**Background**

A toy supplier needs a remote control soccer robot to sell to a large toy company, which reopens the price every year. A child of six or more steers a small human-shaped figure across the floor, dribbles and shoots a ball, and poses its arms. It is a low-priced toy, so cost counts in every piece. The maker runs moulding, die casting, stamping, painting, circuit board and hand assembly lines, has its own toolroom, and buys from the usual motor, battery, fastener and rubber suppliers.

**Goals**

- Drive at 0.25 m/s or more, turn on the spot, and send the ball at least 0.5 m over a smooth floor.
- Play tunes, light its eyes, and react to a hand held before its face.
- Obey the handset from any side.
- Hold its arms in any pose with a 5 g load centred in the hand.
- Run for 25 minutes on a charge, from a 3.7 V rechargeable supply.

**Constraints**

- 100,000 a year.
- With its arms down, it fits a window box 180 mm high, 145 mm wide and 90 mm deep inside. Mass is at most 250 g.
- The ball supplied is 32 mm across and weighs up to 5 g.
- The existing handset sends 38 kHz infrared commands.
- It charges from a 5 V USB source of 500 mA, by the existing lead with its 2.5 x 0.7 mm round plug.
- It is used indoors on hard, smooth floors and table tops.
- It survives 30 N at the hand, forcing an arm against its stop, and 70 N pressing down on the head.
- It meets EN 71-1 and IEC 62115. Fingers and hair stay out of the drive, and the battery can't be reached without a tool.

**Design reasoning**

**What the play asks for**

Three loads matter. The drive must turn 250 g on the spot, which is harder than rolling straight. A child puts 30 N on a hand, and 70 N on the head. At 100,000 a year, moulds pay for themselves, so nearly every piece that isn't bought is moulded.

Positions below are from the floor, the middle plane and the shells' front-to-rear seam.

**Layout: the ball sets the stance**

The robot kneels on two pods that hide the wheels. Their inner faces stand 38 mm apart, which leaves the 32 mm ball 3 mm on each side. The pelvis between them stops the ball with its centre about 4 mm behind the toes, so the toes push it along in a turn.

| Choice | Taken | Alternative | Why it loses |
|---|---|---|---|
| Shot | Back off, rush, strike with the pelvis | Kicker with its own drive | It needs a third drive where the 41.5 mm cell lies |
| Traction | Two driven wheels a side | One driven wheel and a skid | The skid carries weight that gives no grip |
| Motor | Lying fore and aft | Across, parallel to the axles | Can, tags and shaft take 37 mm. The pod would reach 59 mm from the middle, but the hands hang from 47 mm |
| Motor | Lying fore and aft | Upright over the gears | It would end 59 mm up, inside the torso |
| Arm friction | Rubber rings | Tight plastic fits | Their grip follows every stray of the moulding, and creeps away |

**Thirty to one in a 26 mm pod**

A size 130 motor runs at about 9,200 rpm under light load. An 8-tooth pinion turns a 24-tooth crown gear, then come 12:24 and 12:36. The centre gear's 12 teeth reach both 20-tooth wheel gears through idlers. The ratio is 3 x 2 x 3 x 1.67 = 30.

- Speed: 9,200 / 30 = 307 rpm. On 18 mm tyres that is 0.29 m/s.
- Turning: the tyres stand 36 mm apart fore and aft and 58 mm across, so sideways scrub asks 0.53 of the grip as drive. At a friction of 0.8, that is 0.8 x 2.45 N x 0.53 / 2 x 9 mm = 4.7 mN m a side. The drive gives an estimated 8 running and 21 at its peak.
- Teeth: if one wheel takes the whole peak, 21 mN m / 5 mm = 4.2 N. On 2.3 mm of module 0.5 face, with a form factor of 0.3, that is 12 MPa. Without gear losses a stalled motor would give 92 mN m, or 53 MPa, so a blocked wheel must be tried.

Every mesh pairs acetal with nylon, which run better together than either on itself. The gears turn on 2 mm steel pins. A gear plate holds the outer ends of three pins and keeps the motor in its cradle. Guards close the sole under the centre gear and the wheel gears, so only tyres show.

Fins at toe and heel stand 1 mm off the floor and catch the robot as it pitches.

**Arms that stay where they are put**

Each arm has a shoulder swing, a side hinge, an elbow and a wrist. A 1.5 mm rubber cord sits in a 1.15 mm gap at each joint. The 0.35 mm squeeze is more than rings and mouldings stray.

With the arm level, 5 g at 55.5 mm and an 11 g arm at about 30 mm ask 6 mN m of the side hinge. The ring should give 15 to 40, an estimate.

At the side hinge's upper stop, 30 N x 55.5 mm = 1.67 N m. The link's sector carries it as a push along its rim: 1,670 / 6.65 mm = 250 N on 6 x 1.4 mm, or 30 MPa. Acetal yields at about twice that. The pivot's neck may see 1,900 N mm / 44 mm³ = 43 MPa, before the notch effect of its 0.4 mm fillet. The same link, pivot and hand serve both arms.

**Seeing, hearing and power**

The command receiver stands up under a dark polycarbonate crown, where it looks up and favours no side. Behind the visor it would be blind from the rear. The gesture emitter and its receiver look forward through the smoked visor, with a black sleeve to stop stray light. The speaker fills the otherwise empty rear of the helmet.

The 600 mAh cell stands in the pelvis and the motors lie in the pods, which keeps the mass low. Two motors at 0.33 A empty the cell in 0.6 / 0.66 = 0.9 h. Twenty-five minutes allow 1.44 A, which leaves 0.78 A for sound, hard shots and ageing.

**What moulding asks of each piece**

| Pieces | Material | Process | What it asks |
|---|---|---|---|
| Helmet, chest, back shell, pelvis | ABS | Moulded fore and aft | 1.6 mm wall, draft, stepped lip at the seam, side action for the snaps |
| Pod halves, gear plates | ABS | Moulded along the axles | All pin bores parallel; slides for the hip screw holes |
| Knee covers, ears, knob | ABS | Moulded | Own colour, so no painting; slides for the knee lugs |
| Shoulder and forearm halves | ABS | Moulded along their hinges | 1.4 mm wall |
| Hands | ABS | Moulded, parted across the ring | Headed peg in one piece |
| Visor, crown insert | PC | Moulded | Passes red and infrared light |
| Links, pivots, pinions, step gears, idlers | Acetal | Moulded | Slides only for link and pivot |
| Crown gears, centre gears, wheels | PA6 | Moulded | Gates clear of the teeth |
| Tyres | TPE | Moulded, stripped off the core | A groove for the wheel's bead |
| Main and eye boards | FR4 | Etched and placed | Flat outlines |

Motors, cell, speaker, switch, sockets, 14 pins, 8 rings and 28 tapping screws are bought in common sizes that several makers offer.

**Leads, assembly and repair**

Every lead comes with its plug on. The motor leads lie in open notches over the hips, and eight leads climb the neck, so no plug is threaded through a hole.

1. Fill each inner pod half with pins, gears, wheels and motor. Close it with gear plate, knee cover and outer half.
2. Screw both pods to the front of the pelvis, slide in the cell and close the rear.
3. Close the arms and the head.
4. Lay board, pelvis, head and arms in the back shell and plug in the leads from the front.
5. Snap on the chest and drive two waist screws.

For repair, the waist screws come out and the two hidden snaps are eased off. The cell lies behind a further screw.

**Against the brief**

| Target | Verdict |
|---|---|
| 0.25 m/s | Met by calculation at 3.7 V: 0.29 m/s; to be measured on a nearly flat cell |
| Turn on the spot | Met by calculation: 4.7 of 8 mN m |
| Ball 0.5 m | Not shown; launch speed and roll to be worked out and tested |
| Sound, eyes, hand gesture | Parts provided; controller's program to be written, gesture range to be tested |
| Commands from any side | To be tested with the handset low, where the receiver is weakest; if it fails, the crown needs a reflector |
| Pose held with 5 g | To be tested; ring friction is an estimate |
| 25 min at 3.7 V | Met by calculation: about 54 min on the motors' draw |
| 180 x 145 x 90 mm | Met: 160 x 128 x 80 mm, arms straight and fully lowered |
| 250 g | Estimated at 190 g; to be weighed |
| 32 mm ball | Met: 38 mm channel |
| Handset, charging lead | Met: 38 kHz receiver, 2.5 x 0.7 mm socket, 0.27 A of 500 mA |
| 30 N on an arm | Notch effect at the pivot's neck and elbow stop to be calculated, then tested; the link's rim bears 30 MPa at the side hinge's stop |
| 70 N on the head | To be tested, once neck, hips and axles are calculated |
| EN 71-1, IEC 62115 | To be tested; gears are guarded, cell is behind screws, hair to be tried at the 0.7 mm gaps beside the tyres |
| Low price | Not costed; parts, moulds and labour to be priced |

Of these weak spots I accept the last three; the first two stay open:

- The pelvis meets the ball about 8 mm above its centre and presses it down as well as forward, which costs some of the shot. If the ball stops short, the pelvis must meet it lower.
- If the centre of mass is 65 mm up and on the front-to-rear seam, a hard start rocks the robot 4 degrees back on to its rear fins, then tips it over them at about 30 / 66 = 0.45 g. The controller must ramp the speed on grippy floors, which isn't in the model yet.
- With 1 mm under the fins, it won't run on carpet.
- An arm swings full circle only when lifted about 46 degrees, clear of ear and knee.
- There are no encoders or seals, so it drives by eye and must stay dry.

design.py (build123d, millimetres) builds the pieces and their assembly, and ends with product, the parts list, where each made piece names the folder of its shop programs. Its other words: bodies: what moves as one, the first standing still; joins: how the copies of a body hold; joints: a tree, each at 0 in the pose drawn; flexible: thin and springy; stops: copies that meet at the end of a range; couples: gears, screws, belts and cables; rolls: how it runs on the floor; cables: drawn only; order: each copy with the way it comes from, and how far; show: about six seconds of the product at work; along: threaded on before the wire is fixed; yearly: how many are made in a year; spec: the ratings, loads, sizes and flows of such a product; drives: what moves each axis; tools: tool points with their payload. Part 1 of 3:

FILE: design.py
"""Infrared soccer toy robot: moulded shells, two geared pods with four driven wheels, and arms that are posed by hand."""

import math
from functools import cache

from build123d import *

# The robot faces -y; its left is +x. Handed pieces are drawn as the left one.

FRONT, REAR = -1, 1
LEFT, RIGHT = 1, -1
OUTER, INNER = 1, -1

# Moulding
WALL, TRIM_WALL = 1.6, 1.3  # of the shells, and of the ears and knee covers, which carry no load
RIB = 1.3
WEB, FILL = 1, 3.2  # a web ties a boss to the wall; one that stands within 1 of the wall is joined to it
SHELL_SLOPE = math.tan(math.radians(1.2))  # draft of the shells
RIB_SLOPE = math.tan(math.radians(0.7))  # draft of ribs and bosses
PIN_SLOPE = math.tan(math.radians(0.55))  # draft of core pins
LEAD_IN = 0.3
GAP = 0.1  # between pieces that lie in one another
LIP_H, LIP_IN, REBATE_IN = 0.7, 0.85, 0.8  # stepped lip at the seams
FLANK = 1.3  # run to rise of the bevel round a raised plate
PLAY = 0.2  # between a moulded pin and the eye that turns on it
CORD, GLAND = 1.5, 1.15  # an O-ring is the friction spring of each arm joint, squeezed by more than ring and mouldings stray

# Tapping screws: 2.3 in the shells, 2.0 inside
PILOT, CLEAR, RECESS_D, BOSS_D, TUBE_D, SEAT = 1.85, 2.5, 4.7, 4.6, 7.0, 1.4
SMALL_PILOT, SMALL_CLEAR, SMALL_BOSS_D, SMALL_SCREW_L = 1.6, 2.2, 4.2, 6

# Helmet
HEAD_Z, HEAD_R, HEAD_W, HEAD_FULL = 126.5, 30.7, 27.8, 2.35
BAND_W, BAND_H, BAND_EDGE, CHIN = 17.4, 1.2, 2, 2.0  # raised band over the top, and the jut of the chin
NECK_R, NECK_Z = 18, 93.6
SPIGOT_R, SPIGOT_FLANGE_R, DECK_Z = 10.5, 13, 92  # the neck's hold in the torso
KEY_W = 3  # keeps the head facing forward
VISOR_Z, VISOR_W, VISOR_H, RIM_W, RIM_H = 124, 23, 15.2, 2.3, 0.7
VISOR_TABS, TAB_T = ((142.3, -19.6), (105, -17)), 1.5  # height and face of each tab
EAR_Z, EAR_R, EAR_OUT = 124, 11.7, 31
EAR_BACK, EAR_FLANGE_R = 21.7, 13.3
CROWN = ((10.5, 0), (10.2, 14.5), (4.8, 23.3))  # a quarter of its outline from above
CROWN_BASE, CROWN_TOP, CROWN_R, CROWN_FALL = 146, 158.9, 30.6, 1.3
CROWN_FOOT_X, CROWN_FOOT_Y, CROWN_FOOT_Z = 12.8, 4.5, 152
CROWN_SEAT_SLOPE = 0.25  # each tip of the insert rides up a seat in the wall as the helmet closes
HOOD_W, HOOD_R, SCOOP_W, SCOOP_Y, HEIGHT = 14.5, 22, 9.4, -6, 160
HEAD_SCREWS = ((19, 145.3), (-19, 145.3), (0, 98))
RECESS_NOSE = 8.2  # the upper recesses run out in a step, not a feather edge
SPEAKER_Z, SPEAKER_Y, SOUND_HOLE, SOUND_PITCH = 127, 24.2, 1.9, 5.3
EYE_X, EYE_Z = 11, 127.5
EYE_BOARD_W, EYE_BOARD_H, EYE_BOARD_Y, EYE_BOARD_Z = 29, 33, -16.3, 128.5
EYE_TAB_W, EYE_TAB_H = 9, 5.3  # carries the command receiver up into the crown
EYE_SCREWS = ((10.5, 142), (-10.5, 142))

# Torso and pelvis. Rows: height, half width, depth in front and behind, fullness in front and behind
TORSO = ((43, 27.4, 30.4, 26, 2.5, 2.1), (54, 27.8, 31.4, 26.2, 2.5, 2.1), (66, 28.6, 32.7, 26.5, 2.5, 2.1), (76, 30.1, 31.7, 26.5, 2.4, 2.2),
         (86, 29.1, 27.4, 26, 2.3, 2.3), (93, 26.6, 21.7, 25, 2.3, 2.5), (98, 23.6, 14.7, 23, 2.3, 2.7), (100.8, 20.3, 8, 17, 2.3, 2.7))
PACK = ((56, 19.8, 0, 29, 2, 6), (63, 21, 0, 31.8, 2, 6), (77, 21.5, 0, 33, 2, 6), (91, 21.5, 0, 32.7, 2, 6), (96, 21, 0, 31, 2, 6),
        (99.2, 19.8, 0, 26, 2, 6), (100.6, 18, 0, 20, 2, 5))
PELVIS = ((16, 26, 6, 6, 4, 4), (17.7, 26, 15.5, 15.5, 4, 4), (22, 26, 21, 20.8, 4, 4), (27, 26, 24, 23, 4, 4), (34, 26, 25.3, 23.8, 4, 4),
          (41, 25.6, 26, 24, 3.7, 3.4), (47, 25.5, 27.6, 24.2, 2.8, 2.8), (53, 25.9, 29.3, 24.3, 2.45, 2.1), (58, 26.1, 29.9, 24.4, 2.45, 2.05))
WAIST_Z, PELVIS_TOP = 56, PELVIS[-1][0]
# Edges of the chest's plates, the left half from the middle out to the seam, and how far each plate stands proud
HEM = ((0, 46), (7, 47.3), (14, 50.7), (19, 53.9), (23.5, 55.6), (29, WAIST_Z))
BELT, BELT_H = ((0, 52.5), (8.5, 53.9), (18.5, 58.7), (25.5, 61.3), (27.6, 61.7)), 0.9
BACK_BELT = ((0, 61.7), (14, 61.7), (24, 61.7), (27.6, 61.7))
BAND, BAND_PROUD = ((0, 54), (9, 56), (17.5, 61), (25, 68), (28.6, 72.5)), 0.4
BACK_BAND = ((0, 78), (12, 77.6), (21, 76), (26, 73.7), BAND[-1])
BREAST, BREAST_H = ((0, 55.3), (6.5, 56.8), (12, 62), (18, 68.3), (24.5, 74.5), (29.3, 79)), 1.0
BIB, BIB_H = ((0, 81), (8, 82), (15.2, 85.3), (20.3, 90.5), (22.5, 96.5)), 1.8
COLLAR_R, COLLAR_H = 21.3, 2.4
BADGE, BADGE_H = ((5, 45), (9.6, 52), (6.8, 58)), 2
POCKET_RIM, POCKET_TOP, BADGE_POCKET = 2.4, 97.5, ((3.4, 47.8), (7.2, 52), (5.5, 55.2))  # behind the plates, so that the wall stays even
PELVIS_W = 18.8
ARMPIT = ((PELVIS_W, 43.3), (21.3, 48.8), (28, 51))  # arch over each pod
BORDER, BORDER_H = ((15.2, 43.3), (19, 52), (28, WAIST_Z - 0.5)), 0.9  # inner edge of the raised rim round each arch
PANEL, PANEL_H = ((8.8, 10), (8.8, 39.5), (17, 47.3), (28, 47.3), (28, 10)), 0.35  # raised, inside each rim in front
DIMPLE_R, DIMPLE_Z, DIMPLE_DEPTH = 6.2, 24.8, 0.6
WAIST_SCREWS = ((23, 64.4), (-23, 64.4))
WAIST_LUG_R, WAIST_LUG_T, WAIST_LUG_FOOT = 3.2, 2, 14.5  # the pelvis hangs on the torso's screws
PELVIS_SCREW = (0, 20.3)
TORSO_PEGS = ((22, 77.5), (-22, 77.5))
# Between the neck and each shoulder a staple on the chest snaps over a barb under the back's deck
STAPLE_X, STAPLE_Z, STAPLE_LEG, STAPLE_BAR, STAPLE_ROOT = (13.7, 19.6), (90.45, 91.7), 1.3, 2.5, -13
CATCH_Y, BARB_H, BARB_RAMP = 13, 0.6, 4
CATCH_ROOM = 0.2  # the staple's bar passes the barb by this before the seam shuts
PEG_D = 2.2
SWITCH_Z, SWITCH_SLOT, KNOB_D, KNOB_SEAT, KNOB_Y = 87.2, 9, 4.2, 29.6, 35.3
SOCKET_Z, SOCKET_HOLE = 76, 4.6
KNOB_FLANGE_W, CHEEK_T = 7.2, 1
BOARD_W, BOARD_H, BOARD_T, BOARD_Y, BOARD_Z = 34, 32, 1.2, 23.5, 74.8
BOARD_SCREWS = ((9.7, SWITCH_Z), (-9.7, SWITCH_Z))
BOARD_REST_X, BOARD_REST_Z = 5.7, 60.2  # ribs before and behind its lower edge
CELL_X, CELL_Y, CELL_Z = -3, -0.6, 40.7
CELL_ROOM = 0.6  # under the pouch, so that the widest one isn't pinched between rib and lid
CELL_FILL = 5  # joins that rib to the rear screw's tube
PAD_L, PAD_W, PAD_T, PAD_SQUEEZED = 36, 18, 1.5, 1.1  # foam that clamps the cell and lets it swell
LEAD_SLOT_X, LEAD_SLOT_Y = (7, 13.5), 2  # in the lid over the cell

# Arms
SHOULDER_X, SHOULDER_Z, SHOULDER_TILT = 36.5, 89, 19
SHOULDER_R, SHOULDER_HALF, SHOULDER_FLAT, SHOULDER_BASE = 12.9, 12, 9, 7.5
RING_D, CUFF_FACE, CUFF_R, CUFF_WALL = 19, 8.6, 15, 2.2
PIVOT_D, PIVOT_BORE, PIVOT_FLANGE_D, PIVOT_SEAT = 8, 3.4, 13, CUFF_FACE + 0.1
PIVOT_FLANGE_T, PIVOT_FILLET, PIVOT_HEAD, PIVOT_HEAD_T = 2.6, 0.4, -6.45, 1.8
LINK_T, LINK_W, LINK_R, LINK_HUB_D, HINGE_D = 6, 9, 11.3, 8.6, 6
LIFT_RANGE, SLOT_END = 61, 48
UPPER_ARM, FOREARM = 23.5, 32
KNUCKLE_R, ELBOW_RANGE = 5.8, 90
LINK_FLANK = ((LINK_T / 2, -LINK_R - 1.5), (KNUCKLE_R - 1.2, -UPPER_ARM))  # the link widens to its knuckle
FOREARM_SIDE = ((4.4, 6.6), (8.2, 2.6), (10.1, -10), (8.6, -22.5))  # half height, and place along the arm
FOREARM_HALF, FOREARM_EDGE, ARM_WALL, FOREARM_SCREW = 8.7, 4, 1.4, -12.5
WRIST_Z = FOREARM_SIDE[-1][1]
SHIELD_LENGTH, SHIELD_H, SHIELD_Z, SHIELD_X, SHIELD_TILT = 21, 13.6, -17.8, 10.2, 7
HAND_D, HAND_BORE, HAND_LENGTH, HAND_SLIT, HAND_SLIT_TURN = 16, 10.6, 15.5, 2.6, 40
WRIST_D, WRIST_HEAD_D, WRIST_WALL = 8, 9.4, 2.4
LET_IN = 0.8  # the screw boss of one arm shell enters the other so far
POSE = {LEFT: (-18, 18, 56, 8), RIGHT: (13, 12, 39, 0)}

# Pods. The outline from the side, along the seam: y, z, and the fullness of the outer cheek there
SEAM, POD_IN, POD_OUT, POD_EDGE, POD_MID, POD_WALL = 29.5, 19.1, 44.7, 5.5, (-2, 15), 1.5
POD = ((-2, 3.1, 3.2), (12, 3.1, 3.5), (25, 3.3, 3.7), (32.5, 5.5, 3.6), (35.5, 12, 3.4), (35.2, 21, 3.3), (31, 27.3, 3.2), (25, 30.7, 3.3), (17, 37.3, 3), (8, 44, 2.6),
       (-2, 48, 2.35), (-13, 49.6, 2.3), (-23, 48, 2.3), (-30, 43, 2.5), (-35.5, 35, 2.75), (-38.7, 25, 2.95), (-39.6, 14, 3.1), (-37.4, 6, 3.3), (-29, 3.4, 3.5), (-16, 3.1, 3.4))
KNEE_LINE = ((-42, 33), (-35, 32.3), (-28, 29.3), (-21.5, 24), (-14, 19.6), (-2.5, 17.6), (9, 20), (18, 26), (23.5, 29.6), (28, 34))
TONGUE = ((-26.3, 12), (-26, 26.4), (-22, 27.3), (-20.8, 29.5), (-20.5, 39), (-17.5, 41.5), (-3, 41), (9, 39.3), (15, 32.5), (19, 24), (19.3, 12))  # the inner half rises behind the pelvis
KNEE_RIBS, KNEE_RIB_L, KNEE_RIB_D = ((-27.3, 44.9), (-31.3, 40.8), (-34.3, 36.1)), 7, 2.2
KNEE_LUGS, KNEE_LUG_X, KNEE_LUG_R = ((-32.4, 27), (21.3, 25.6)), 31, 2.1
FINS, FIN_D, FIN_T = ((-37.5, 5), (34.5, 5)), 8, 2.7
DEPTH = FINS[1][0] - FINS[0][0] + FIN_D
POD_SCREWS, POD_SCREW_X = ((-33, 11.4), (31.3, 14)), 24.2
POD_IN_Z = 25.5  # the height at which the inner face is at POD_IN
HIP_Y, HIP_Z, HIP_WALL, HIP_HOOK, HIP_LUG_X = (-14, 5), (22.5, 36.5), 2.5, 3, 8.3  # a box through the pelvis's wall
HIP_SCREWS = ((11.5, 26.3), (11.5, 32.7))
LEAD_NOTCH_Y, LEAD_NOTCH_Z = 1.5, (37.4, 40.3)  # the motor's leads are laid in it, over the hip

# Drive, 30:1 in module 0.5
MODULE, SHIFT, BACKLASH = 0.5, 0.2, 0.04  # the play on the pins opens each mesh by 0.15
PINION_TEETH, CROWN_TEETH, SMALL_TEETH, STEP_TEETH, CENTRE_TEETH, IDLER_TEETH, WHEEL_TEETH = 8, 24, 12, 24, 36, 21, 20
PIN_D, PIN_SEAT, PIN_X, GEAR_BORE, HUB_D = 2, 1.97, 20.2, 2.15, 4.2
TYRE_D, TYRE_X, TYRE_W, RIM_D, BEAD_D, TYRE_STRETCH = 18, 26.5, 4.5, 14, 15, 0.35
MOTOR_X, MOTOR_Y, MOTOR_Z = 28.5, -2.5, 29
PINION_FROM, PINION_L, PINION_HUB_D, PINION_HUB_L = 2.2, 6.8, 4.4, 3
PINION_GRIP, PINION_BORE = 1.98, 2.04  # only the hub is tight on the shaft: the ring under the teeth is too thin to be stretched
GATES, GATE_RING, GATE_DIMPLE_D, GATE_DIMPLE_H = 3, {"pinion": 1.7, "step": 1.85, "idler": 2.6, "centre": 4}, 1, 0.15  # pin gates on an end face, clear of the teeth
CROWN_AT, CENTRE_AT = (11, MOTOR_Z), (2, 12.5)
CROWN_TOOTH = ((5.7, 0.5, 0.9), (6.8, 0.32, 1.5))  # radius, width at the tip and at the root
CROWN_X = (27, 30.2, 31.2, 32.3, 34.6)  # hub, tips, roots, back of the disc, end of its pinion
STEP_X, STEP_HUB_D = (29.8, 32.6, 34.4, 36.8), 3.8
CENTRE_X = (23.4, 26.2, 34.8, 36.6)
IDLER_X = (23.4, 23.7, 26)
WHEEL_X = (23.2, 23.6, 26.3, 31.3)
PLATE_X, PLATE_BOSS_X = 37, 39.3
PLATE_SCREWS = ((20.5, 21), (1.7, 24.2))
BLISTER_R, BLISTER_X, BLISTER_WALL = 11.3, (27.5, 38.6), 1.3
WHEEL_BLISTER_R, WHEEL_BLISTER_X = 7.3, 21.8
CRADLE_Y = -18.6
GRID_X, GRID_Z = 22.9, 19.7  # low ribs stiffen the inner wall between the hip and the axles
RATIO = CROWN_TEETH / PINION_TEETH * STEP_TEETH / SMALL_TEETH * CENTRE_TEETH / SMALL_TEETH * WHEEL_TEETH / SMALL_TEETH


def centres(a, b):
    return MODULE * (a + b) / 2


def bearing(a, b):
    return math.degrees(math.atan2(b[1] - a[1], b[0] - a[0]))


def toward(a, angle, far):
    return a[0] + far * math.cos(math.radians(angle)), a[1] + far * math.sin(math.radians(angle))


def apex(a, b, from_a, from_b):
    base = math.dist(a, b)
    return toward(a, bearing(a, b) + math.degrees(math.acos((base**2 + from_a**2 - from_b**2) / (2 * base * from_a))), from_a)


STEP_AT = apex(CROWN_AT, CENTRE_AT, centres(SMALL_TEETH, STEP_TEETH), centres(SMALL_TEETH, CENTRE_TEETH))
TRAIN = centres(SMALL_TEETH, IDLER_TEETH) + centres(IDLER_TEETH, WHEEL_TEETH)
TRAIN_FALL = math.degrees(math.asin((CENTRE_AT[1] - TYRE_D / 2) / TRAIN))
TRAIN_WAY = {FRONT: 180 + TRAIN_FALL, REAR: -TRAIN_FALL}
IDLER_AT = {end: toward(CENTRE_AT, way, centres(SMALL_TEETH, IDLER_TEETH)) for end, way in TRAIN_WAY.items()}
WHEEL_AT = {end: toward(CENTRE_AT, way, TRAIN) for end, way in TRAIN_WAY.items()}
AXLE_L, CENTRE_PIN_L, GEAR_PIN_L, IDLER_PIN_L = 20, 18, 14, 6
# Pins: place, length, inner end, and the face of the boss in the inner half. The wheel's rim and the centre gear's collar keep each idler on.
PINS = [(CROWN_AT, GEAR_PIN_L, PIN_X + 4, CROWN_X[0] - 0.2), (STEP_AT, GEAR_PIN_L, PIN_X + 4, STEP_X[0] - 0.2), (CENTRE_AT, CENTRE_PIN_L, PIN_X, CENTRE_X[0] - 0.2),
        *[(at, IDLER_PIN_L, PIN_X, IDLER_X[0] - 0.2) for at in IDLER_AT.values()], *[(at, AXLE_L, PIN_X, WHEEL_X[0] - 0.2) for at in WHEEL_AT.values()]]

# Bought units
MOTOR_D, MOTOR_FLATS, MOTOR_BODY, MOTOR_CAP, MOTOR_TABS, MOTOR_TAB_AT = 20.1, 15.1, 25, 5, 3, 6.6  # size 130
MOTOR_RPM, LOADED_RPM = 9900, 9200  # free at 3.7 V, and running straight
MOTOR_SHAFT, MOTOR_SHAFT_L, MOTOR_BOSS, MOTOR_BOSS_H = 2, 9, 6.1, 1.6
CELL_T, CELL_W, CELL_L, CELL_BOARD, GUARD_T = 5, 30, 41.5, 4.5, 3.6  # pouch 503040
SPEAKER_D, SPEAKER_H, SPEAKER_RIM, SPEAKER_GASKET, SPEAKER_TRAY, SPEAKER_FLOOR, SPEAKER_CUP = 28, 5, 2, 0.6, 2.6, 22, 13.5
SPEAKER_TAG_AT = (SPEAKER_FLOOR + SPEAKER_CUP) / 4
SWITCH_L, SWITCH_W, SWITCH_H, LEVER_L, LEVER_X, LEVER_Y, SWITCH_TRAVEL, SWITCH_PITCH, SWITCH_LEG = 8.6, 4.4, 4.5, 4, 2, 1.5, 2, 2, 4.1
JACK_W, JACK_H, JACK_NOSE, JACK_L, JACK_BORE, JACK_PIN, JACK_PITCH = 5, 7.3, 4.2, 9.5, 2.7, 0.7, 3.6  # barrel plug 2.5 x 0.7
PH_PITCH, PH_W, PH_H, PH_PLUG_H = 2, 4.5, 6, 8  # JST PH
LED_PITCH = 2.54
# Sockets on the main board: place on it and number of pins
PLUGS = {"left motor": (10.5, -12, 2), "right motor": (-10.5, -12, 2), "cell": (0, -12, 3), "head": (0, 6.7, 8)}
LOOP_Z = 70  # the leads' slack in the chest
# On the eye board
EYE_LEDS = [(side * EYE_X, EYE_Z - EYE_BOARD_Z) for side in (LEFT, RIGHT)]
EMITTER_AT, ECHO_AT, COMMAND_AT = (0, HEAD_Z - EYE_BOARD_Z), (0, -14.8), (0, 20.1)
EYE_PADS = [(2.2 * (k - 2.5), 5.5) for k in range(6)]
RECEIVER_W, RECEIVER_T, RECEIVER_H, RECEIVER_LENS = 5, 2.8, 7, 4  # Vishay Minicast
ECHO_LEG, COMMAND_LEG, COMMAND_RISE = 1.4, 7, 3.6  # how the receivers' leads are bent
SLEEVE_D, SLEEVE_BORE, SLEEVE_L = 5, 3.5, 13  # from the board to the visor, so that no light of the emitter strays inside the helmet
LEAD_HOLE, PH_HOLE, LEG_HOLE, BOARD_CORNER, TAB_CORNER = 0.9, 0.75, 1.5, 2, 1


# ---- Plain features ----

def spot(axis, station, a, b):
    """A point at a station on an axis, with its two other coordinates in their usual order."""
    return Vector({"x": (station, a, b), "y": (a, station, b), "z": (a, b, station)}[axis])


def post(axis, at, d, small, large, slope=RIB_SLOPE):
    """A boss or core pin: d across at the station small, and widening by its draft toward large."""
    start, way = spot(axis, small, *at), spot(axis, large - small, 0, 0)
    if not slope:
        return Solid.make_cylinder(d / 2, way.length, Plane(start, z_dir=way))
    return Solid.make_cone(d / 2, d / 2 + slope * way.length, way.length, Plane(start, z_dir=way))


def hole(axis, at, d, start, end):
    return post(axis, at, d, start, end, 0)


def pilot(axis, at, d, mouth, floor):
    """A cored hole with draft, d across where a screw grips it, just inside its mouth."""
    way = math.copysign(1, mouth - floor)
    return post(axis, at, d - 2 * PIN_SLOPE * (abs(mouth - floor) - 2), floor, mouth + way, PIN_SLOPE)


def peg(axis, at, d, root, tip, slope=0):
    """A pin with a lead-in at its tip, where it is d across."""
    pin = post(axis, at, d, tip, root, slope)
    return pin.chamfer(LEAD_IN, None, pin.faces().sort_by(Axis((0, 0, 0), spot(axis, tip - root, 0, 0)))[-1].edges())


def seat(axis, at, d, floor, *mouths):
    """A plain bore with a lead-in at each mouth."""
    way = math.copysign(1, mouths[0] - floor)
    cones = [post(axis, at, d - GAP, mouth - k * way * (LEAD_IN + GAP / 2), mouth + k * way * 0.02, 1) for mouth, k in zip(mouths, (1, -1))]
    return hole(axis, at, d, floor, mouths[0]) + cones


def rib(axis, across, high, small, large, slope=RIB_SLOPE):
    """A rib or window of a square section, widening by its draft from the station small toward large."""
    (a0, a1), (b0, b1), grow = sorted(across), sorted(high), slope * abs(large - small)
    ends = [Wire.make_polygon([spot(axis, s, a, b) for a, b in ((a0 - g, b0 - g), (a1 + g, b0 - g), (a1 + g, b1 + g), (a0 - g, b1 + g))]) for s, g in ((small, 0), (large, grow))]
    planes = [Face(Wire.make_polygon([p.center() for p in (a, b, d, c)])) for (a, b), (c, d) in zip(*[list(zip(v, v[1:] + v[:1])) for v in (list(w.vertices()) for w in ends)])]
    return Solid(Shell([*planes, *map(Face, ends)])).fix()


def block(x, y, z):
    (x0, x1), (y0, y1), (z0, z1) = sorted(x), sorted(y), sorted(z)
    return Solid.make_box(x1 - x0, y1 - y0, z1 - z0, Plane((x0, y0, z0)))


def prism(axis, start, end, *runs, lean=(0, 0)):
    """An outline drawn along an axis, leaning for draft. Its runs are joined by lines; a run of three points or more is a curve."""
    runs = [[spot(axis, start, *p) for p in run] for run in runs]
    edges = [Edge.make_spline(run) if len(run) > 2 else Edge.make_line(*run) for run in runs if len(run) > 1]
    edges += [Edge.make_line(a[-1], b[0]) for a, b in zip(runs, runs[1:] + runs[:1])]
    return Solid.extrude(Face(Wire(edges)), spot(axis, end - start, *[k * abs(end - start) for k in lean]))


def corners(*points):
    return [[p] for p in points]


def both_sides(half):
    """An outline's left half, and its mirror image before it."""
    return [(-x, z) for x, z in reversed(half) if x] + list(half)


def oval(more=0.0):
    """The visor's outline, drawn forward with draft."""
    ends = [(-12, 0.2), (-36, -0.2)]
    return Solid.make_loft([Wire([Edge.make_ellipse(VISOR_W + more + draft, VISOR_H + more + draft, Plane((0, y, VISOR_Z), (-1, 0, 0), (0, -1, 0)))]) for y, draft in ends], ruled=True)


def turned(axis, profile, arc=360):
    """A profile of (radius, station) turned about x, y or z, starting from the plane y = 0 (for y itself, z = 0)."""
    lay = {"x": lambda r, s: (s, 0, r), "y": lambda r, s: (r, s, 0), "z": lambda r, s: (r, 0, s)}[axis]
    return Solid.revolve(Face(Wire.make_polygon([lay(r, s) for r, s in profile])), arc, Axis((0, 0, 0), spot(axis, 1, 0, 0)))


def mirrored(make):
    with BuildPart() as piece:
        add(make().mirror(Plane.YZ))
    return piece.part


# ---- Sculpted bodies ----

def full_round(angle, fullness):
    """A point on a unit circle of fullness 2, or on a squarer outline of a higher one."""
    c, s = math.cos(angle), math.sin(angle)
    k = (abs(c) ** fullness + abs(s) ** fullness) ** (-1 / fullness)
    return c * k, s * k


def even(rows, count):
    """Rows at even steps, on curves that pass through the given ones and never overshoot them."""
    steps = [math.dist(a[:4], b[:4]) for a, b in zip(rows, rows[1:])]
    rates = [[(v - u) / h for u, v in zip(a, b)] for a, b, h in zip(rows, rows[1:], steps)]
    slopes = [rates[0], *([2 * p * q / (p + q) if p * q > 0 else 0 for p, q in zip(a, b)] for a, b in zip(rates, rates[1:])), rates[-1]]
    out = []
    for i in range(count):
        s, k = i * sum(steps) / (count - 1), 0
        while k < len(steps) - 1 and s > steps[k]:
            s, k = s - steps[k], k + 1
        t, h = s / steps[k], steps[k]
        out.append([(1 + 2 * t) * (1 - t) ** 2 * a + t * (1 - t) ** 2 * h * p + t * t * (3 - 2 * t) * b + t * t * (t - 1) * h * q
                    for a, b, p, q in zip(rows[k], rows[k + 1], slopes[k], slopes[k + 1])])
    return out


def sunk(sections, depth, centre, closed=False):
    """The sections of a loft, moved inward square to its surface."""
    out = []
    for i, section in enumerate(sections):
        before, after, last = sections[max(i - 1, 0)], sections[min(i + 1, len(sections) - 1)], len(section) - 1
        out.append([])
        for j, p in enumerate(section):
            along = section[(j + 1) % len(section)] - section[j - 1] if closed else section[min(j + 1, last)] - section[max(j - 1, 0)]
            if not closed and j in (0, last):
                along = Vector(0, 1, 0)
            normal = along.cross(Vector(1, 0, 0) if closed and i == 0 else after[j] - before[j]).normalized()
            out[-1].append(p + normal * math.copysign(1, normal.dot(centre - p)) * depth)
    return out


def half_loft(sections, side, inset, past, centre, axis):
    """A body on one side of the seam y = 0, set in from the skin and running past the seam if it is a shell's room."""
    wires, last = [], len(sections) - 1
    for i, section in enumerate(sunk(sections, inset, centre)):
        points = [list(p) for p in section]
        points[0][1] = points[-1][1] = -side * past
        for p in points:  # its flat ends have draft, and the sections stay between them
            low, high = (list(sections[k][0])[axis] + up * (inset + RIB_SLOPE * side * p[1]) for k, up in ((0, 1), (last, -1)))
            p[axis] = low if i == 0 else high if i == last else min(max(p[axis], low + 0.25 * i), high - 0.25 * (last - i))
        wires.append(Wire([Edge.make_spline(points, parameters=list(range(len(points))))]))
    skin = Shell.make_loft(wires).face()
    edges = skin.edges().sort_by(lambda e: abs(e.position_at(0.5).Y + side * past))
    chords = [Edge.make_line(e @ 0, e @ 1) for e in edges[2:]]
    return Solid(Shell([skin, Face(Wire([*edges[:2], *chords])), *[Face(Wire(pair)) for pair in zip(edges[2:], chords)]])).fix()


def band_rise(x, up, creased):
    """The band over the helmet. On the outside its edge rounds down into a crease, which fades toward the brow and the nape."""
    inside = min(max((BAND_W - abs(x)) / BAND_EDGE, 0), 1)
    crisp = creased * min(max(4 * (up - 0.5), 0), 1)
    return BAND_H * max(up, 0) ** 1.5 * (inside + crisp * inside * (1 - inside))


@cache
def helmet(side, inset=0.0, past=0.0):
    sections, creased = [], inset == 0
    angles = [*range(0, 32, 4), *([31, *[33 + k / 2 for k in range(14)], 41] if creased else range(32, 44, 4)), *range(44, 73, 4)]
    for angle in [-a for a in angles[:0:-1]] + angles:
        r, x = full_round(math.radians(angle), HEAD_FULL)
        section = []
        for t in (j * math.pi / 14 for j in range(15)):
            radius = r * HEAD_R + (CHIN * r * r * math.sin(2 * t) ** 2 if side == FRONT and t > math.pi / 2 else 0)
            section.append(Vector(x * HEAD_W, side * radius * math.sin(t), HEAD_Z + radius * math.cos(t) + band_rise(x * HEAD_W, math.cos(t), creased)))
        sections.append(section)
    return half_loft(sections, side, inset, past, Vector(0, 0, HEAD_Z), 0)


@cache
def trunk(rows, side, inset=0.0, past=0.0):
    sections = []
    for z, wide, front, back, full_front, full_back in even(rows, 20):
        deep, fullness = (front, full_front) if side == FRONT else (back, full_back)
        sections.append([Vector(c * (wide - SHELL_SLOPE * deep * s), side * deep * s, z) for c, s in (full_round(j * math.pi / 20, fullness) for j in range(21))])
    return half_loft(sections, side, inset, past, Vector(0, 0, (rows[0][0] + rows[-1][0]) / 2), 2)


def inner_face(z):
    """A pod's inner face leans a little, as the knee cover's draft."""
    return POD_IN + RIB_SLOPE * (z - POD_IN_Z)


@cache
def pod(side, inset=0.0, past=0.0):
    """The outer half is a full cheek, the inner one a flat face with a round edge."""
    middle, sections = Vector(0, *POD_MID), []
    outline = [(Vector(0, y, z) - middle, fullness) for y, z, fullness in POD]
    if side == OUTER:
        for k in range(21):
            rounds = [(ray, *full_round(math.radians(4.3 * k), fullness), full_round(math.radians(86), fullness)[1]) for ray, fullness in outline]
            sections.append([middle + ray * (s - SHELL_SLOPE * h * s) + Vector(SEAM + (POD_OUT - SEAM) * h / top, 0, 0) for ray, s, h, top in rounds])
    else:
        straight = SEAM - POD_IN - POD_EDGE
        steps = [(k * straight / 8, 0) for k in range(8)] + [(straight + POD_EDGE * math.sin(t), POD_EDGE * (1 - math.cos(t))) for t in (math.radians(8 * k) for k in range(11))]
        for deep, edge in steps:
            ring = [middle + ray - ray.normalized() * (edge + SHELL_SLOPE * deep) for ray, _ in outline]
            sections.append([p + Vector(SEAM - deep + (inner_face(p.Z) - POD_IN) * deep / (SEAM - POD_IN), 0, 0) for p in ring])
    moved = sunk(sections, inset, middle + Vector(SEAM, 0, 0), closed=True)
    moved[0] = [(SEAM - side * past, p.Y, p.Z) for p in moved[0]]
    moved[-1] = [((POD_OUT if side == OUTER else inner_face(p.Z)) - side * inset, p.Y, p.Z) for p in moved[-1]]
    marks = [0]
    for a, b in zip(POD, POD[1:] + POD[:1]):
        marks.append(marks[-1] + math.dist(a[:2], b[:2]))
    return Solid.make_loft([Wire([Edge.make_spline(section, periodic=True, parameters=marks)]) for section in moved])


def seam_face(body, way, start=0.0):
    """The flat face of a half body on its seam, drawn out along way."""
    way = Vector(way)
    seam = max((f for f in body.faces().filter_by(GeomType.PLANE) if abs(f.normal_at().dot(way.normalized())) > 0.99), key=lambda f: f.area)
    return Solid.extrude(seam.moved(Location(way.normalized() * start)), way)


def seam_step(body, carries_lip, heights=(0, HEIGHT), way=(0, 1, 0), wall=WALL):
    """Between two heights, one half of a shell carries a lip, and the other the rebate that takes it."""
    way = Vector(way)
    if carries_lip:
        ring = seam_face(body(LIP_IN), way * LIP_H) - seam_face(body(wall + 0.1), way * (LIP_H + 2), -1)
    else:
        ring = seam_face(body(REBATE_IN), way * (LIP_H + 1 + GAP), -1) - seam_face(body(wall + 0.2), way * (LIP_H + 4), -2)
    play = 0 if carries_lip else GAP
    add(ring & block((-50, 50), (-50, 50), (heights[0] - play, heights[1] + play)), mode=Mode.ADD if carries_lip else Mode.SUBTRACT)


def outward(axis, at, middle, wide, small, large):
    """A rib from a boss's axis out to the wall, away from the shell's middle."""
    about = Axis.X if axis == "x" else Axis.Y.reverse()
    return rib(axis, (0, 6), (-wide / 2, wide / 2), small, large).rotate(about, bearing(middle, at)).moved(Location(spot(axis, 0, *at)))


def screw_bosses(places, middle, side, web, face=0.0):
    """Front: a boss for each screw. Rear: the tube that sinks its head. A web ties each to the wall."""
    d = BOSS_D if side == FRONT else TUBE_D
    return [part for at in places for part in (post("y", at, d, side * face, side * 36), outward("y", at, middle, web, side * face, side * 36))]


def recesses(places, face=0.0, more=0.0):
    return [post("y", at, RECESS_D + 2 * more, face + SEAT - more, 45) for at in places]


def screw_holes(places, depths, side, face=0.0):
    if side == FRONT:
        return [pilot("y", at, PILOT, -face, -face - depth) for at, depth in zip(places, depths)]
    return [hole("y", at, CLEAR, -2, face + 2) for at in places] + recesses(places, face)


def on_skin(body, side, x, z):
    """The point of a half body's skin that lies before or behind (x, z), and its normal."""
    return max(body.find_intersection_points(Axis((x, 0, z), (0, side, 0))), key=lambda hit: side * hit[0].Y)


def bevelled(body, height, hits, inward, closed=False):
    """A layer of that height on a skin, parted along a bevel through points on the skin."""
    marks = list(range(len(hits) + closed))
    path = Edge.make_spline([p for p, _ in hits], periodic=closed)
    slants = [(p, n + path.tangent_at(path.param_at_point(p)).cross(n).normalized() * inward * FLANK) for p, n in hits]
    bevel = Face.make_surface_from_curves(*[Edge.make_spline([p + slant * rise for p, slant in slants], periodic=closed, parameters=marks) for rise in (-1.1, height + 0.7)])
    return Compound((body(-height, 0) - body(0.3, 1)).split(bevel, Keep.ALL)).solids()


# ---- Head ----

def crown_outline(more, start, end):
    quarter = [(x + more, y + more * bool(y)) for x, y in CROWN]
    left = [(x, -y) for x, y in reversed(quarter[1:])] + quarter
    return prism("z", start, end, *corners(*left, *[(-x, y) for x, y in reversed(left)]))


def neck(side, inset=0.0):
    """The neck, and the flanged spigot under it that the torso's deck holds."""
    top, foot, arc = NECK_Z + 13, DECK_Z - 2, 180 * side
    if inset:
        profile = [(0, foot - 2), (SPIGOT_R - inset, foot - 2), (SPIGOT_R - inset, NECK_Z + inset), (NECK_R - inset, NECK_Z + inset + 0.5), (NECK_R - inset, top + 1), (0, top + 1)]
        return turned("z", profile)
    profile = [(0, foot - 0.6), (SPIGOT_FLANGE_R, foot + 0.3), (SPIGOT_FLANGE_R, DECK_Z - 0.35), (SPIGOT_R, DECK_Z - 0.15), (SPIGOT_R, NECK_Z), (NECK_R, NECK_Z + 0.5), (NECK_R, top), (0, top)]
    return turned("z", profile, arc)


def crown_notch():
    """Its floor rises fore and aft, and leaves the wall standing under the insert's tips"""
    floor = [(y, CROWN_BASE - GAP / 2 + CROWN_SEAT_SLOPE * (abs(y) - CROWN[-1][1] - GAP)) for y in (-30, 0, 30)]
    return crown_outline(GAP, 142, 180) & prism("x", -20, 20, *corners(*floor, (30, 190), (-30, 190)))


def helmet_notches():
    return [*[hole("x", (0, EAR_Z), 2 * (EAR_R + GAP), s * (EAR_BACK + 0.5), s * 50) for s in (LEFT, RIGHT)], crown_notch()]


def recess_noses(more=0.0):
    return [outward("y", at, (0, HEAD_Z), 2.6 + 2 * more, RECESS_NOSE - more, 36) for at in HEAD_SCREWS[:2]]


def visor_rim():
    ring = [((VISOR_W + RIM_W * 0.7) * math.cos(t), VISOR_Z + (VISOR_H + RIM_W) * math.sin(t)) for t in (math.radians(15 * k - 90) for k in range(24))]
    parts = bevelled(lambda inset, past: helmet(FRONT, inset, past), RIM_H, [on_skin(helmet(FRONT), FRONT, *at) for at in ring], -1, closed=True)
    return parts.sort_by(Axis.Y)[0]


def helmet_half(side, fittings, holes):
    slot = [(0, EAR_BACK + 0.2), (EAR_FLANGE_R - 3, EAR_BACK - 0.15), (EAR_FLANGE_R + GAP, EAR_BACK - 0.05), (EAR_FLANGE_R + GAP, EAR_BACK + RIB + 0.05), (0, EAR_BACK + RIB + 0.6)]
    with BuildPart() as ribs:  # slotted for the ears' flanges and the crown's feet
        for s in (LEFT, RIGHT):
            add([rib("y", (s * (EAR_BACK - 1.5), s * 30), (EAR_Z + up * (EAR_R + 0.4), EAR_Z + up * (EAR_FLANGE_R + 1.1)), 0, side * 24) for up in (1, -1)])
            add(rib("y", (s * (CROWN[0][0] + 0.4), s * (CROWN_FOOT_X + 1.2)), (CROWN_FOOT_Z - RIB, CROWN_FOOT_Z + 6), 0, side * 22))
            add(Pos(0, 0, EAR_Z) * turned("x", [(r, s * x) for r, x in slot]), mode=Mode.SUBTRACT)
            add(rib("y", (0, s * (CROWN_FOOT_X + GAP)), (CROWN_FOOT_Z - 0.05, CROWN_FOOT_Z + RIB + 0.05), side * (CROWN_FOOT_Y + GAP), -side), mode=Mode.SUBTRACT)
    with BuildPart() as room:
        add([helmet(side, WALL, 2), neck(side, WALL)])
        add(helmet_notches())
        add([ribs.part, *screw_bosses(HEAD_SCREWS[:2], (0, HEAD_Z), side, FILL), *screw_bosses(HEAD_SCREWS[2:], (0, HEAD_Z), side, WEB), *fittings], mode=Mode.SUBTRACT)
    with BuildPart() as shell:
        add([helmet(side), neck(side)])
        if side == FRONT:
            add(visor_rim())
            add(rib("y", (-KEY_W / 2, KEY_W / 2), (DECK_Z - 0.8, NECK_Z + 0.8), 0.4 - SPIGOT_FLANGE_R, 1 - SPIGOT_R))
        for heights in ((NECK_Z + 11, EAR_Z - EAR_R - 2.5), (EAR_Z + EAR_R + 2.5, HEIGHT)):
            seam_step(lambda inset: helmet(side, inset), side == FRONT, heights)
        add(room.part, mode=Mode.SUBTRACT)
        add(screw_holes(HEAD_SCREWS, (12.3, 12.3, 14), side) + holes, mode=Mode.SUBTRACT)
    return shell.part


def make_helmet_front():
    seats = [((0, z), y, TAB_T) for z, y in VISOR_TABS] + [(at, EYE_BOARD_Y, BOARD_T) for at in EYE_SCREWS]
    pilots = [pilot("y", at, SMALL_PILOT, y, y + held - SMALL_SCREW_L - 0.5) for at, y, held in seats]
    return helmet_half(FRONT, [post("y", at, SMALL_BOSS_D, y, -34) for at, y, _ in seats], [oval(), *pilots])


def make_helmet_rear():
    with BuildPart() as ring:  # a ring round the speaker's rim
        add(post("y", (0, SPEAKER_Z), SPEAKER_D + 2.6, SPEAKER_Y - 1.8, 34))
        add([post("y", (0, SPEAKER_Z), SPEAKER_D + 0.2, SPEAKER_Y, 20), post("y", (0, SPEAKER_Z), SPEAKER_D - 3.4, 36, 20)], mode=Mode.SUBTRACT)
    sound = [(0, SPEAKER_Z), *[toward((0, SPEAKER_Z), 90 * k, SOUND_PITCH) for k in range(4)], *[toward((0, SPEAKER_Z), 45 * k, 2 * SOUND_PITCH) for k in range(8)]]
    return helmet_half(REAR, [ring.part], [*recess_noses(), *[hole("y", at, SOUND_HOLE, SPEAKER_Y, 36) for at in sound]])


def make_visor():
    with BuildPart() as room:
        add(helmet(FRONT, WALL, 2))
        for z, y in VISOR_TABS:  # a leg to each tab
            up = math.copysign(1, z - VISOR_Z)
            add(rib("y", (-3, 3), (VISOR_Z + up * (VISOR_H - RIB - 0.2), z), y + TAB_T, -36), mode=Mode.SUBTRACT)
    with BuildPart() as visor:
        add(helmet(FRONT, GAP) & oval(-GAP))
        add(room.part, mode=Mode.SUBTRACT)
        for z, y in VISOR_TABS:
            root = VISOR_Z + math.copysign(VISOR_H - 1, z - VISOR_Z)
            add([block((-2.3, 2.3), (y, y + TAB_T), (root, z)), hole("y", (0, z), 4.6, y, y + TAB_T)])
            add(hole("y", (0, z), SMALL_CLEAR, y - 1, y + 2), mode=Mode.SUBTRACT)
    return visor.part


def dome(top, radius):
    """A shallow arc across the head, turned fore and aft."""
    wide = CROWN[0][0] + 4
    fall = CROWN_FALL * (wide / CROWN[0][0]) ** 2
    with BuildPart(mode=Mode.PRIVATE) as body:
        with BuildSketch(Plane.XY.offset(top - radius)):
            with BuildLine():
                arc = ThreePointArc((-wide, radius - fall), (0, radius), (wide, radius - fall))
                Polyline(arc @ 1, (wide, 0), (-wide, 0), arc @ 0)
            make_face()
        revolve(axis=Axis((0, 0, top - radius), (1, 0, 0)), revolution_arc=180)
    return body.part


def make_crown_insert():
    side, base = CROWN[0][0], CROWN_BASE
    with BuildPart() as hood:
        add(dome(HEIGHT, HOOD_R) & rib("z", (1 - HOOD_W / 2, HOOD_W / 2 - 1), (-15, 15), HEIGHT + 1, HEIGHT - 7, 0.4))
        add(rib("z", (-SCOOP_W / 2, SCOOP_W / 2), (-20, SCOOP_Y), HEIGHT - 8, HEIGHT + 1), mode=Mode.SUBTRACT)
    with BuildPart() as room:
        add(dome(CROWN_TOP - WALL, CROWN_R - WALL))
        add([rib("z", (s * (side - 1.6), s * 20), (-CROWN_FOOT_Y - 0.5, CROWN_FOOT_Y + 0.5), CROWN_FOOT_Z, HEIGHT) for s in (LEFT, RIGHT)], mode=Mode.SUBTRACT)
    with BuildPart() as crown:
        extrude(crown_outline(0.05, base, HEIGHT).faces().sort_by(Axis.Z)[0], HEIGHT - base, dir=(0, 0, 1), taper=0.7)
        add(dome(CROWN_TOP, CROWN_R), mode=Mode.INTERSECT)
        add(hood.part)
        add(room.part, mode=Mode.SUBTRACT)
        for s in (LEFT, RIGHT):  # feet in the helmet's slots
            add(block((s * (side - 1), s * CROWN_FOOT_X), (-CROWN_FOOT_Y, CROWN_FOOT_Y), (CROWN_FOOT_Z, CROWN_FOOT_Z + RIB)))
    return crown.part


def make_ear():
    """Along z, from the back of its flange."""
    top = EAR_OUT - EAR_BACK
    with BuildPart() as ear:
        with BuildSketch(Plane.XZ):
            with BuildLine():
                rim = Polyline((EAR_R - TRIM_WALL - 0.2, top - 3.8), (EAR_R - TRIM_WALL, 0), (EAR_FLANGE_R, 0), (EAR_FLANGE_R, RIB), (EAR_R, RIB), (EAR_R - GAP, top - 3.6))
                ring = ThreePointArc(rim @ 1, (EAR_R - 0.7, top - 2.4), (EAR_R - 2.6, top - 1.6))
                step = Polyline(ring @ 1, (EAR_R - 2.9, top - 1.9), (EAR_R - 3.3, top - 1.1))
                dome = TangentArc((0, top), step @ 1, tangent=(1, 0))
                Line(dome @ 0, (0, top - TRIM_WALL))
                TangentArc((0, top - TRIM_WALL), rim @ 0, tangent=(1, 0))
            make_face()
        revolve(axis=Axis.Z)
    return ear.part


# ---- Torso and pelvis ----

def shoulder_place(hand):
    """At the side hinge's centre, with x along the swing axis."""
    return Pos(hand * SHOULDER_X, 0, SHOULDER_Z) * Rot(0, -hand * SHOULDER_TILT, 0)


def on_shoulders(profile):
    """A profile of (radius, depth from the side hinge) turned about each swing axis."""
    return [shoulder_place(hand) * turned("x", [(r, -hand * deep) for r, deep in profile]).rotate(Axis.X, 180) for hand in (LEFT, RIGHT)]


def cuffs(inset=0.0, wall=0.0):
    r, face = CUFF_R - inset, CUFF_FACE + max(wall, inset)
    return on_shoulders([(0, face - 0.2), (r - 2.1, face - 0.2), (r, face + 1.9), (r + 1, face + 9), (r - 4, face + 12), (0, face + 12)])


def armholes(wall=0.0):
    """All that lies beyond the cuffs' faces."""
    face = CUFF_FACE + wall
    return on_shoulders([(0, face), (CUFF_R + 6, face + 0.6), (CUFF_R + 6, 0), (0, 0)])


def raised(side, height, outline):
    return trunk(TORSO, side, -height) & outline


def plate(side, height, edge, up):
    """A raised plate on the torso: all that lies above or below a bevelled edge which runs from seam to seam."""
    hits = [on_skin(trunk(TORSO, side), side, x, z) for x, z in edge]
    hits.append((Vector(hits[-1][0].X + 0.7, -side * 3, hits[-1][0].Z), Vector(1, 0, 0)))
    hits = [(Vector(-p.X, p.Y, p.Z), Vector(-n.X, n.Y, n.Z)) for p, n in hits[:0:-1]] + hits
    return max(bevelled(lambda inset, past: trunk(TORSO, side, inset, past), height, hits, side * up), key=lambda part: up * part.center().Z)


def torso_notches(side):
    """The hem, the neck's seat and the pivots' bores."""
    if side == FRONT:
        hem = prism("y", 2, -45, both_sides(HEM), *corners((45, WAIST_Z), (45, 20), (-45, 20), (-45, WAIST_Z)), lean=(0, -RIB_SLOPE))
    else:
        hem = prism("y", -2, 45, *corners((45, WAIST_Z), (45, 20), (-45, 20), (-45, WAIST_Z)), lean=(0, -RIB_SLOPE))
    collar = turned("z", [(0, DECK_Z - 1), (SPIGOT_R + GAP, DECK_Z - 1), (SPIGOT_R + GAP, NECK_Z), (NECK_R + GAP, NECK_Z + 0.4), (NECK_R + GAP, 99.3), (NECK_R + 3, 101.8), (NECK_R + 3, 120), (0, 120)])
    key = rib("y", (-KEY_W / 2 - GAP, KEY_W / 2 + GAP), (DECK_Z - 1, NECK_Z + 1), -SPIGOT_FLANGE_R, 0)
    bores = on_shoulders([(0, -20), (PIVOT_D / 2, -20), (PIVOT_D / 2, CUFF_FACE + CUFF_WALL + 1), (0, CUFF_FACE + CUFF_WALL + 1)])
    return [hem, collar, *bores, *([key] if side == FRONT else [])]


def chest_pockets(wall=WALL, more=0.0):
    """The room behind the breast, the bib and the badge."""
    pockets = []
    for edge, height in ((BREAST, BREAST_H), (BIB, BIB_H)):
        ends = []
        for y in (1, -40):
            grow = more + SHELL_SLOPE * (y + 25)
            line = [Vector(x, y, z) for x, z in both_sides([(x + grow * bool(x), z + POCKET_RIM - grow) for x, z in edge[:-1]])]
            top = [Vector(s * (line[-1].X - 2), y, POCKET_TOP + grow) for s in (LEFT, RIGHT)]
            ends.append(Wire([Edge.make_spline(line), *Wire.make_polygon([line[-1], *top, line[0]], close=False).edges()]))
        pockets.append(trunk(TORSO, FRONT, wall - height, 0.5) & Solid.make_loft(ends, ruled=True))
    outline = prism("y", -20, -40, *corners(*both_sides([(x + more, z + math.copysign(more, z - BADGE[1][1])) for x, z in BADGE_POCKET])))
    return [*pockets, trunk(TORSO, FRONT, wall - BADGE_H) & outline]


def staple_window(s, start, end):
    """The room between a staple's legs, open downward."""
    return block((s * (STAPLE_X[0] + STAPLE_LEG), s * (STAPLE_X[1] - STAPLE_LEG)), (start, end), (0, DECK_Z + 1))


def staple_ribs(side):
    """Under the deck: in front they carry the staples, and behind they go on beyond each barb."""
    if side == FRONT:
        return [rib("y", (s * (STAPLE_X[0] - 0.15), s * (STAPLE_X[1] + 0.15)), (STAPLE_Z[0] - 0.15, DECK_Z + 0.5), 0, -36) - staple_window(s, STAPLE_ROOT, 1) for s in (LEFT, RIGHT)]
    return [rib("y", barb_span(s), (STAPLE_Z[1] - BARB_H, DECK_Z + 0.5), CATCH_Y + STAPLE_BAR + 0.8, 36) for s in (LEFT, RIGHT)]


def staple(s):
    return rib("y", [s * x for x in STAPLE_X], STAPLE_Z, CATCH_Y + STAPLE_BAR, -0.5, PIN_SLOPE) - staple_window(s, -1, CATCH_Y + CATCH_ROOM)


def barb_span(s):
    return s * (STAPLE_X[0] + STAPLE_LEG + PLAY), s * (STAPLE_X[1] - STAPLE_LEG - PLAY)


def barb(s):
    tip, root = STAPLE_Z[1] - BARB_H, DECK_Z + 0.3
    return prism("x", *barb_span(s), *corners((CATCH_Y - 0.6 - BARB_RAMP, root), (CATCH_Y - 0.6, tip), (CATCH_Y, tip), (CATCH_Y, root)))

def torso_half(side, panels, fittings, holes):
    with BuildPart() as room:
        add([trunk(TORSO, side, WALL, 2), *([trunk(PACK, side, WALL, 2.5)] if side == REAR else chest_pockets())])
        add([cuff & block((-50, 50), (-side * 1.5, side * 45), (50, SHOULDER_Z - 1)) for cuff in cuffs(WALL, 1)])
        add(armholes(CUFF_WALL), mode=Mode.SUBTRACT)
        add(rib("y", (-30, 30), (DECK_Z + 0.1, DECK_Z + 1.3), 0, side * 36), mode=Mode.SUBTRACT)  # deck under the neck
        add(screw_bosses(WAIST_SCREWS, (0, WAIST_SCREWS[0][1]), side, WEB if side == FRONT else FILL, WAIST_LUG_T) + staple_ribs(side) + fittings, mode=Mode.SUBTRACT)
        add([rib("y", (0.95 * x - 0.45, 0.95 * x + 0.45), (PELVIS_TOP + 0.03, z), side * (WAIST_LUG_T + 0.7), side * 36) for x, z in WAIST_SCREWS], mode=Mode.SUBTRACT)  # they stand on the pelvis
        add([post("y", at, PEG_D + (1.2 if side == FRONT else 2), 0, side * 36) for at in TORSO_PEGS], mode=Mode.SUBTRACT)
    with BuildPart() as shell:
        add(trunk(TORSO, side))
        for panel in panels:
            add(panel)
        add([cuff & block((-50, 50), (0, side * 45), (50, 110)) for cuff in cuffs()])
        seam_step(lambda inset: trunk(TORSO, side, inset), side == FRONT, (WAIST_Z - 1, 70))
        add(armholes(), mode=Mode.SUBTRACT)
        add(room.part, mode=Mode.SUBTRACT)
        add(torso_notches(side), mode=Mode.SUBTRACT)
        add(screw_holes(WAIST_SCREWS, (13, 13), side, WAIST_LUG_T) + holes, mode=Mode.SUBTRACT)
        if side == FRONT:
            add([*[peg("y", at, PEG_D, -1, 2.8, PIN_SLOPE) for at in TORSO_PEGS], staple(LEFT), staple(RIGHT)])
        else:
            add([barb(LEFT), barb(RIGHT)])
            add([pilot("y", at, PEG_D + 1.5 * GAP, 0, 15) for at in TORSO_PEGS], mode=Mode.SUBTRACT)
    return shell.part


def make_chest():
    with BuildPart() as badge:
        with BuildSketch(Plane.XZ.offset(30.5)):
            Polygon(*both_sides(BADGE), align=None)
        extrude(amount=4.2, taper=30)
    panels = [plate(FRONT, BELT_H, BELT, -1), plate(FRONT, BAND_PROUD, BAND, 1), plate(FRONT, BREAST_H, BREAST, 1), plate(FRONT, BIB_H, BIB, 1),
              raised(FRONT, COLLAR_H, post("z", (0, 0), 2 * COLLAR_R - 1, 101.2, 88, 0.1)), raised(FRONT, BADGE_H, badge.part)]
    return torso_half(FRONT, panels, [], [])


def make_back_shell():
    with BuildPart() as slot:
        with BuildSketch(Plane.XZ.offset(-BOARD_Y)):
            with Locations((0, SWITCH_Z)):
                SlotOverall(SWITCH_SLOT, KNOB_D + 0.4)
        extrude(amount=-15)
    holes = [slot.part, hole("y", (0, SOCKET_Z), SOCKET_HOLE, BOARD_Y, 40), *[pilot("y", at, SMALL_PILOT, BOARD_Y, BOARD_Y + 7.6) for at in BOARD_SCREWS]]
    rests = [rib("y", (x - WEB / 2, x + WEB / 2), (PELVIS_TOP - 0.2, BOARD_REST_Z + 2), BOARD_Y, 36) for x in (BOARD_REST_X, -BOARD_REST_X)]
    panels = [plate(REAR, BELT_H, BACK_BELT, -1), plate(REAR, BAND_PROUD, BACK_BAND, 1), trunk(PACK, REAR)]
    return torso_half(REAR, panels, [*[post("y", at, SMALL_BOSS_D, BOARD_Y, 36) for at in BOARD_SCREWS], *rests], holes)


def pelvis_outline(side, inset=0.0, past=0.0, slope=RIB_SLOPE, edge=ARMPIT):
    """The pelvis from the front: straight sides between the pods, and an arch over each."""
    ends = []
    for y in (-side * past, side * 35):
        less = inset + side * y * slope
        (x0, z0), (x1, z1), (x2, z2) = edge
        arch = [(x0 - less, z0), (x1 - less * 0.8, z1 + less * 0.8), (x2, z2 + less)]
        left, right = ([Vector(s * x, y, z) for x, z in [(x0 - less, 10), *arch, (x2, 65)]] for s in (LEFT, RIGHT))
        edges = [line for p in (left, right) for line in (Edge.make_line(*p[:2]), Edge.make_three_point_arc(*p[1:4]), Edge.make_line(*p[3:]))]
        ends.append(Wire([*edges, Edge.make_line(left[0], right[0]), Edge.make_line(left[-1], right[-1])]))
    return Solid.make_loft(ends, ruled=True)


def pelvis_notches(side):
    """On each side a window for the hip, a notch over it for the motor's leads, and a slot in the lid."""
    reach, more = HIP_Y[side == REAR] + side * 1.5 * GAP, 1.2 * GAP
    return [notch for s in (LEFT, RIGHT) for notch in (
        rib("y", (s * 16, s * 40), (HIP_Z[0] - more, HIP_Z[1] + more), reach, -side * 2, PIN_SLOPE),
        rib("y", (s * 16, s * 40), (HIP_Z[1] - 1, LEAD_NOTCH_Z[1]), side * LEAD_NOTCH_Y, -side * 2),
        rib("y", [s * x for x in LEAD_SLOT_X], (PELVIS_TOP - 3, PELVIS_TOP + 15), side * LEAD_SLOT_Y, -side * 2))]


def hip_fittings(side):
    """In front, the bosses that the pods are screwed to."""
    if side == FRONT:
        return [part for s in (LEFT, RIGHT) for x, z in HIP_SCREWS for part in screw_bosses([(s * x, z)], (0, z), side, WEB, GAP / 2 - HIP_Y[0])]
    z, start = HIP_Z[1] + 1.3, LEAD_NOTCH_Y + 0.5
    return [rib("y", (s * 7, s * PELVIS_W), (z - WEB / 2, z + WEB / 2), start, 36) - prism("z", z - 2, z + 2, *corners((0, 0), (s * 16, 0), (s * 7.5, 24), (0, 24))) for s in (LEFT, RIGHT)]


def waist_lug(side, x, z):
    """Gusseted toward the middle."""
    s, foot = math.copysign(1, x), PELVIS_TOP - 0.5
    edge = x + s * (WAIST_LUG_R - 0.4)
    return [prism("y", 0, side * WAIST_LUG_T, *corners((s * WAIST_LUG_FOOT, foot), (edge, foot), (edge, z), (x - s * 2.2, z + 2))), hole("y", (x, z), 2 * WAIST_LUG_R, 0, side * WAIST_LUG_T)]


def pelvis_half(side):
    far, slot, foot = side * 36, (CELL_X - 0.15, CELL_X + CELL_T + PAD_SQUEEZED), CELL_Z - CELL_W / 2 - CELL_ROOM
    with BuildPart() as room:
        add(trunk(PELVIS, side, WALL, 2) & pelvis_outline(side, WALL, 3))
        add(screw_bosses([PELVIS_SCREW], (0, CELL_Z), side, FILL) + hip_fittings(side), mode=Mode.SUBTRACT)
        # The cell's slot: a rib on each side and one under it
        add([rib("y", (x, x + math.copysign(WEB, x)), (foot - 1, CELL_Z + PAD_W / 2), side * 9, far) for x in slot], mode=Mode.SUBTRACT)
        add(rib("y", (slot[0] - 0.8, slot[1] + 0.8), (foot - 1.2, foot), side * 9.5, far), mode=Mode.SUBTRACT)
        add(rib("y", (-WEB / 2, WEB / 2) if side == FRONT else (-CELL_FILL / 2, CELL_FILL / 2), (PELVIS_SCREW[1] + 1.5, foot - 0.5), side * 9.5, far), mode=Mode.SUBTRACT)
    with BuildPart() as dimple:
        with BuildSketch(Plane.XZ.offset(-side * 12)):
            with Locations((0, DIMPLE_Z - 9)):
                SlotCenterToCenter(16, DIMPLE_R, rotation=90)
        extrude(amount=15, dir=(0, side, 0), taper=-18)
        add(trunk(PELVIS, side, DIMPLE_DEPTH), mode=Mode.SUBTRACT)
        if side == REAR:  # it ends at the screw's recess
            add(block((-20, 20), (0, 17.5), (0, 40)), mode=Mode.SUBTRACT)
    with BuildPart() as shell:
        add(trunk(PELVIS, side))
        add(trunk(PELVIS, side, -BORDER_H) - pelvis_outline(side, 0, 1, -RIB_SLOPE, BORDER))
        if side == FRONT:
            add([trunk(PELVIS, side, -PANEL_H) & prism("y", 1, far, *corners(*[(s * x, z) for x, z in PANEL]), lean=(s * RIB_SLOPE, 0)) for s in (LEFT, RIGHT)])
        add(pelvis_outline(side, 0, 1), mode=Mode.INTERSECT)
        add(dimple.part, mode=Mode.SUBTRACT)
        seam_step(lambda inset: trunk(PELVIS, side, inset) & pelvis_outline(side, inset, 1), side == FRONT, (0, WAIST_Z))
        add(room.part, mode=Mode.SUBTRACT)
        add([part for at in WAIST_SCREWS for part in waist_lug(side, *at)])
        add([hole("y", at, CLEAR, -3, 3) for at in WAIST_SCREWS], mode=Mode.SUBTRACT)
        add(pelvis_notches(side), mode=Mode.SUBTRACT)
        add(screw_holes([PELVIS_SCREW], [13.5], side), mode=Mode.SUBTRACT)
        if side == FRONT:
            add([cored for s in (LEFT, RIGHT) for cored in screw_holes([(s * x, z) for x, z in HIP_SCREWS], (7.5, 8.8), side, -HIP_Y[0])], mode=Mode.SUBTRACT)
        else:  # fins on the lid stand before the main board's lower edge
            add([rib("y", (x - WEB / 2, x + WEB / 2), (PELVIS_TOP - 0.8, BOARD_REST_Z), BOARD_Y - BOARD_T - GAP, 0) for x in (BOARD_REST_X, -BOARD_REST_X)])
    return shell.part


def make_pelvis_front():
    return pelvis_half(FRONT)


def make_pelvis_rear():
    return pelvis_half(REAR)


def make_switch_knob():
    """Along z, from the back of its flange. It sits loose on the lever, and the wall keeps it there."""
    with BuildPart() as knob:
        with BuildSketch():
            RectangleRounded(SWITCH_SLOT + 3, KNOB_FLANGE_W, 1)
        extrude(amount=1)
        with BuildSketch(Plane.XY.offset(1)):
            Circle(KNOB_D / 2)
        extrude(amount=KNOB_Y - KNOB_SEAT - 1, taper=1)
        fillet(knob.edges().group_by(Axis.Z)[-1], 0.7)
        Box(LEVER_X + 1.5 * GAP, LEVER_Y + 1.5 * GAP, 2 * (BOARD_Y + SWITCH_H + LEVER_L + 0.8 - KNOB_SEAT), mode=Mode.SUBTRACT)
        for s in (1, -1):  # in a fall its cheeks land on the board, between the screws, before its pocket meets the lever
            edge = KNOB_FLANGE_W / 2 - 0.15
            add(rib("z", (-SWITCH_SLOT / 2, SWITCH_SLOT / 2), (s * (edge - CHEEK_T), s * edge), BOARD_Y + 1.5 * GAP - KNOB_SEAT, 0.5))
    return knob.part
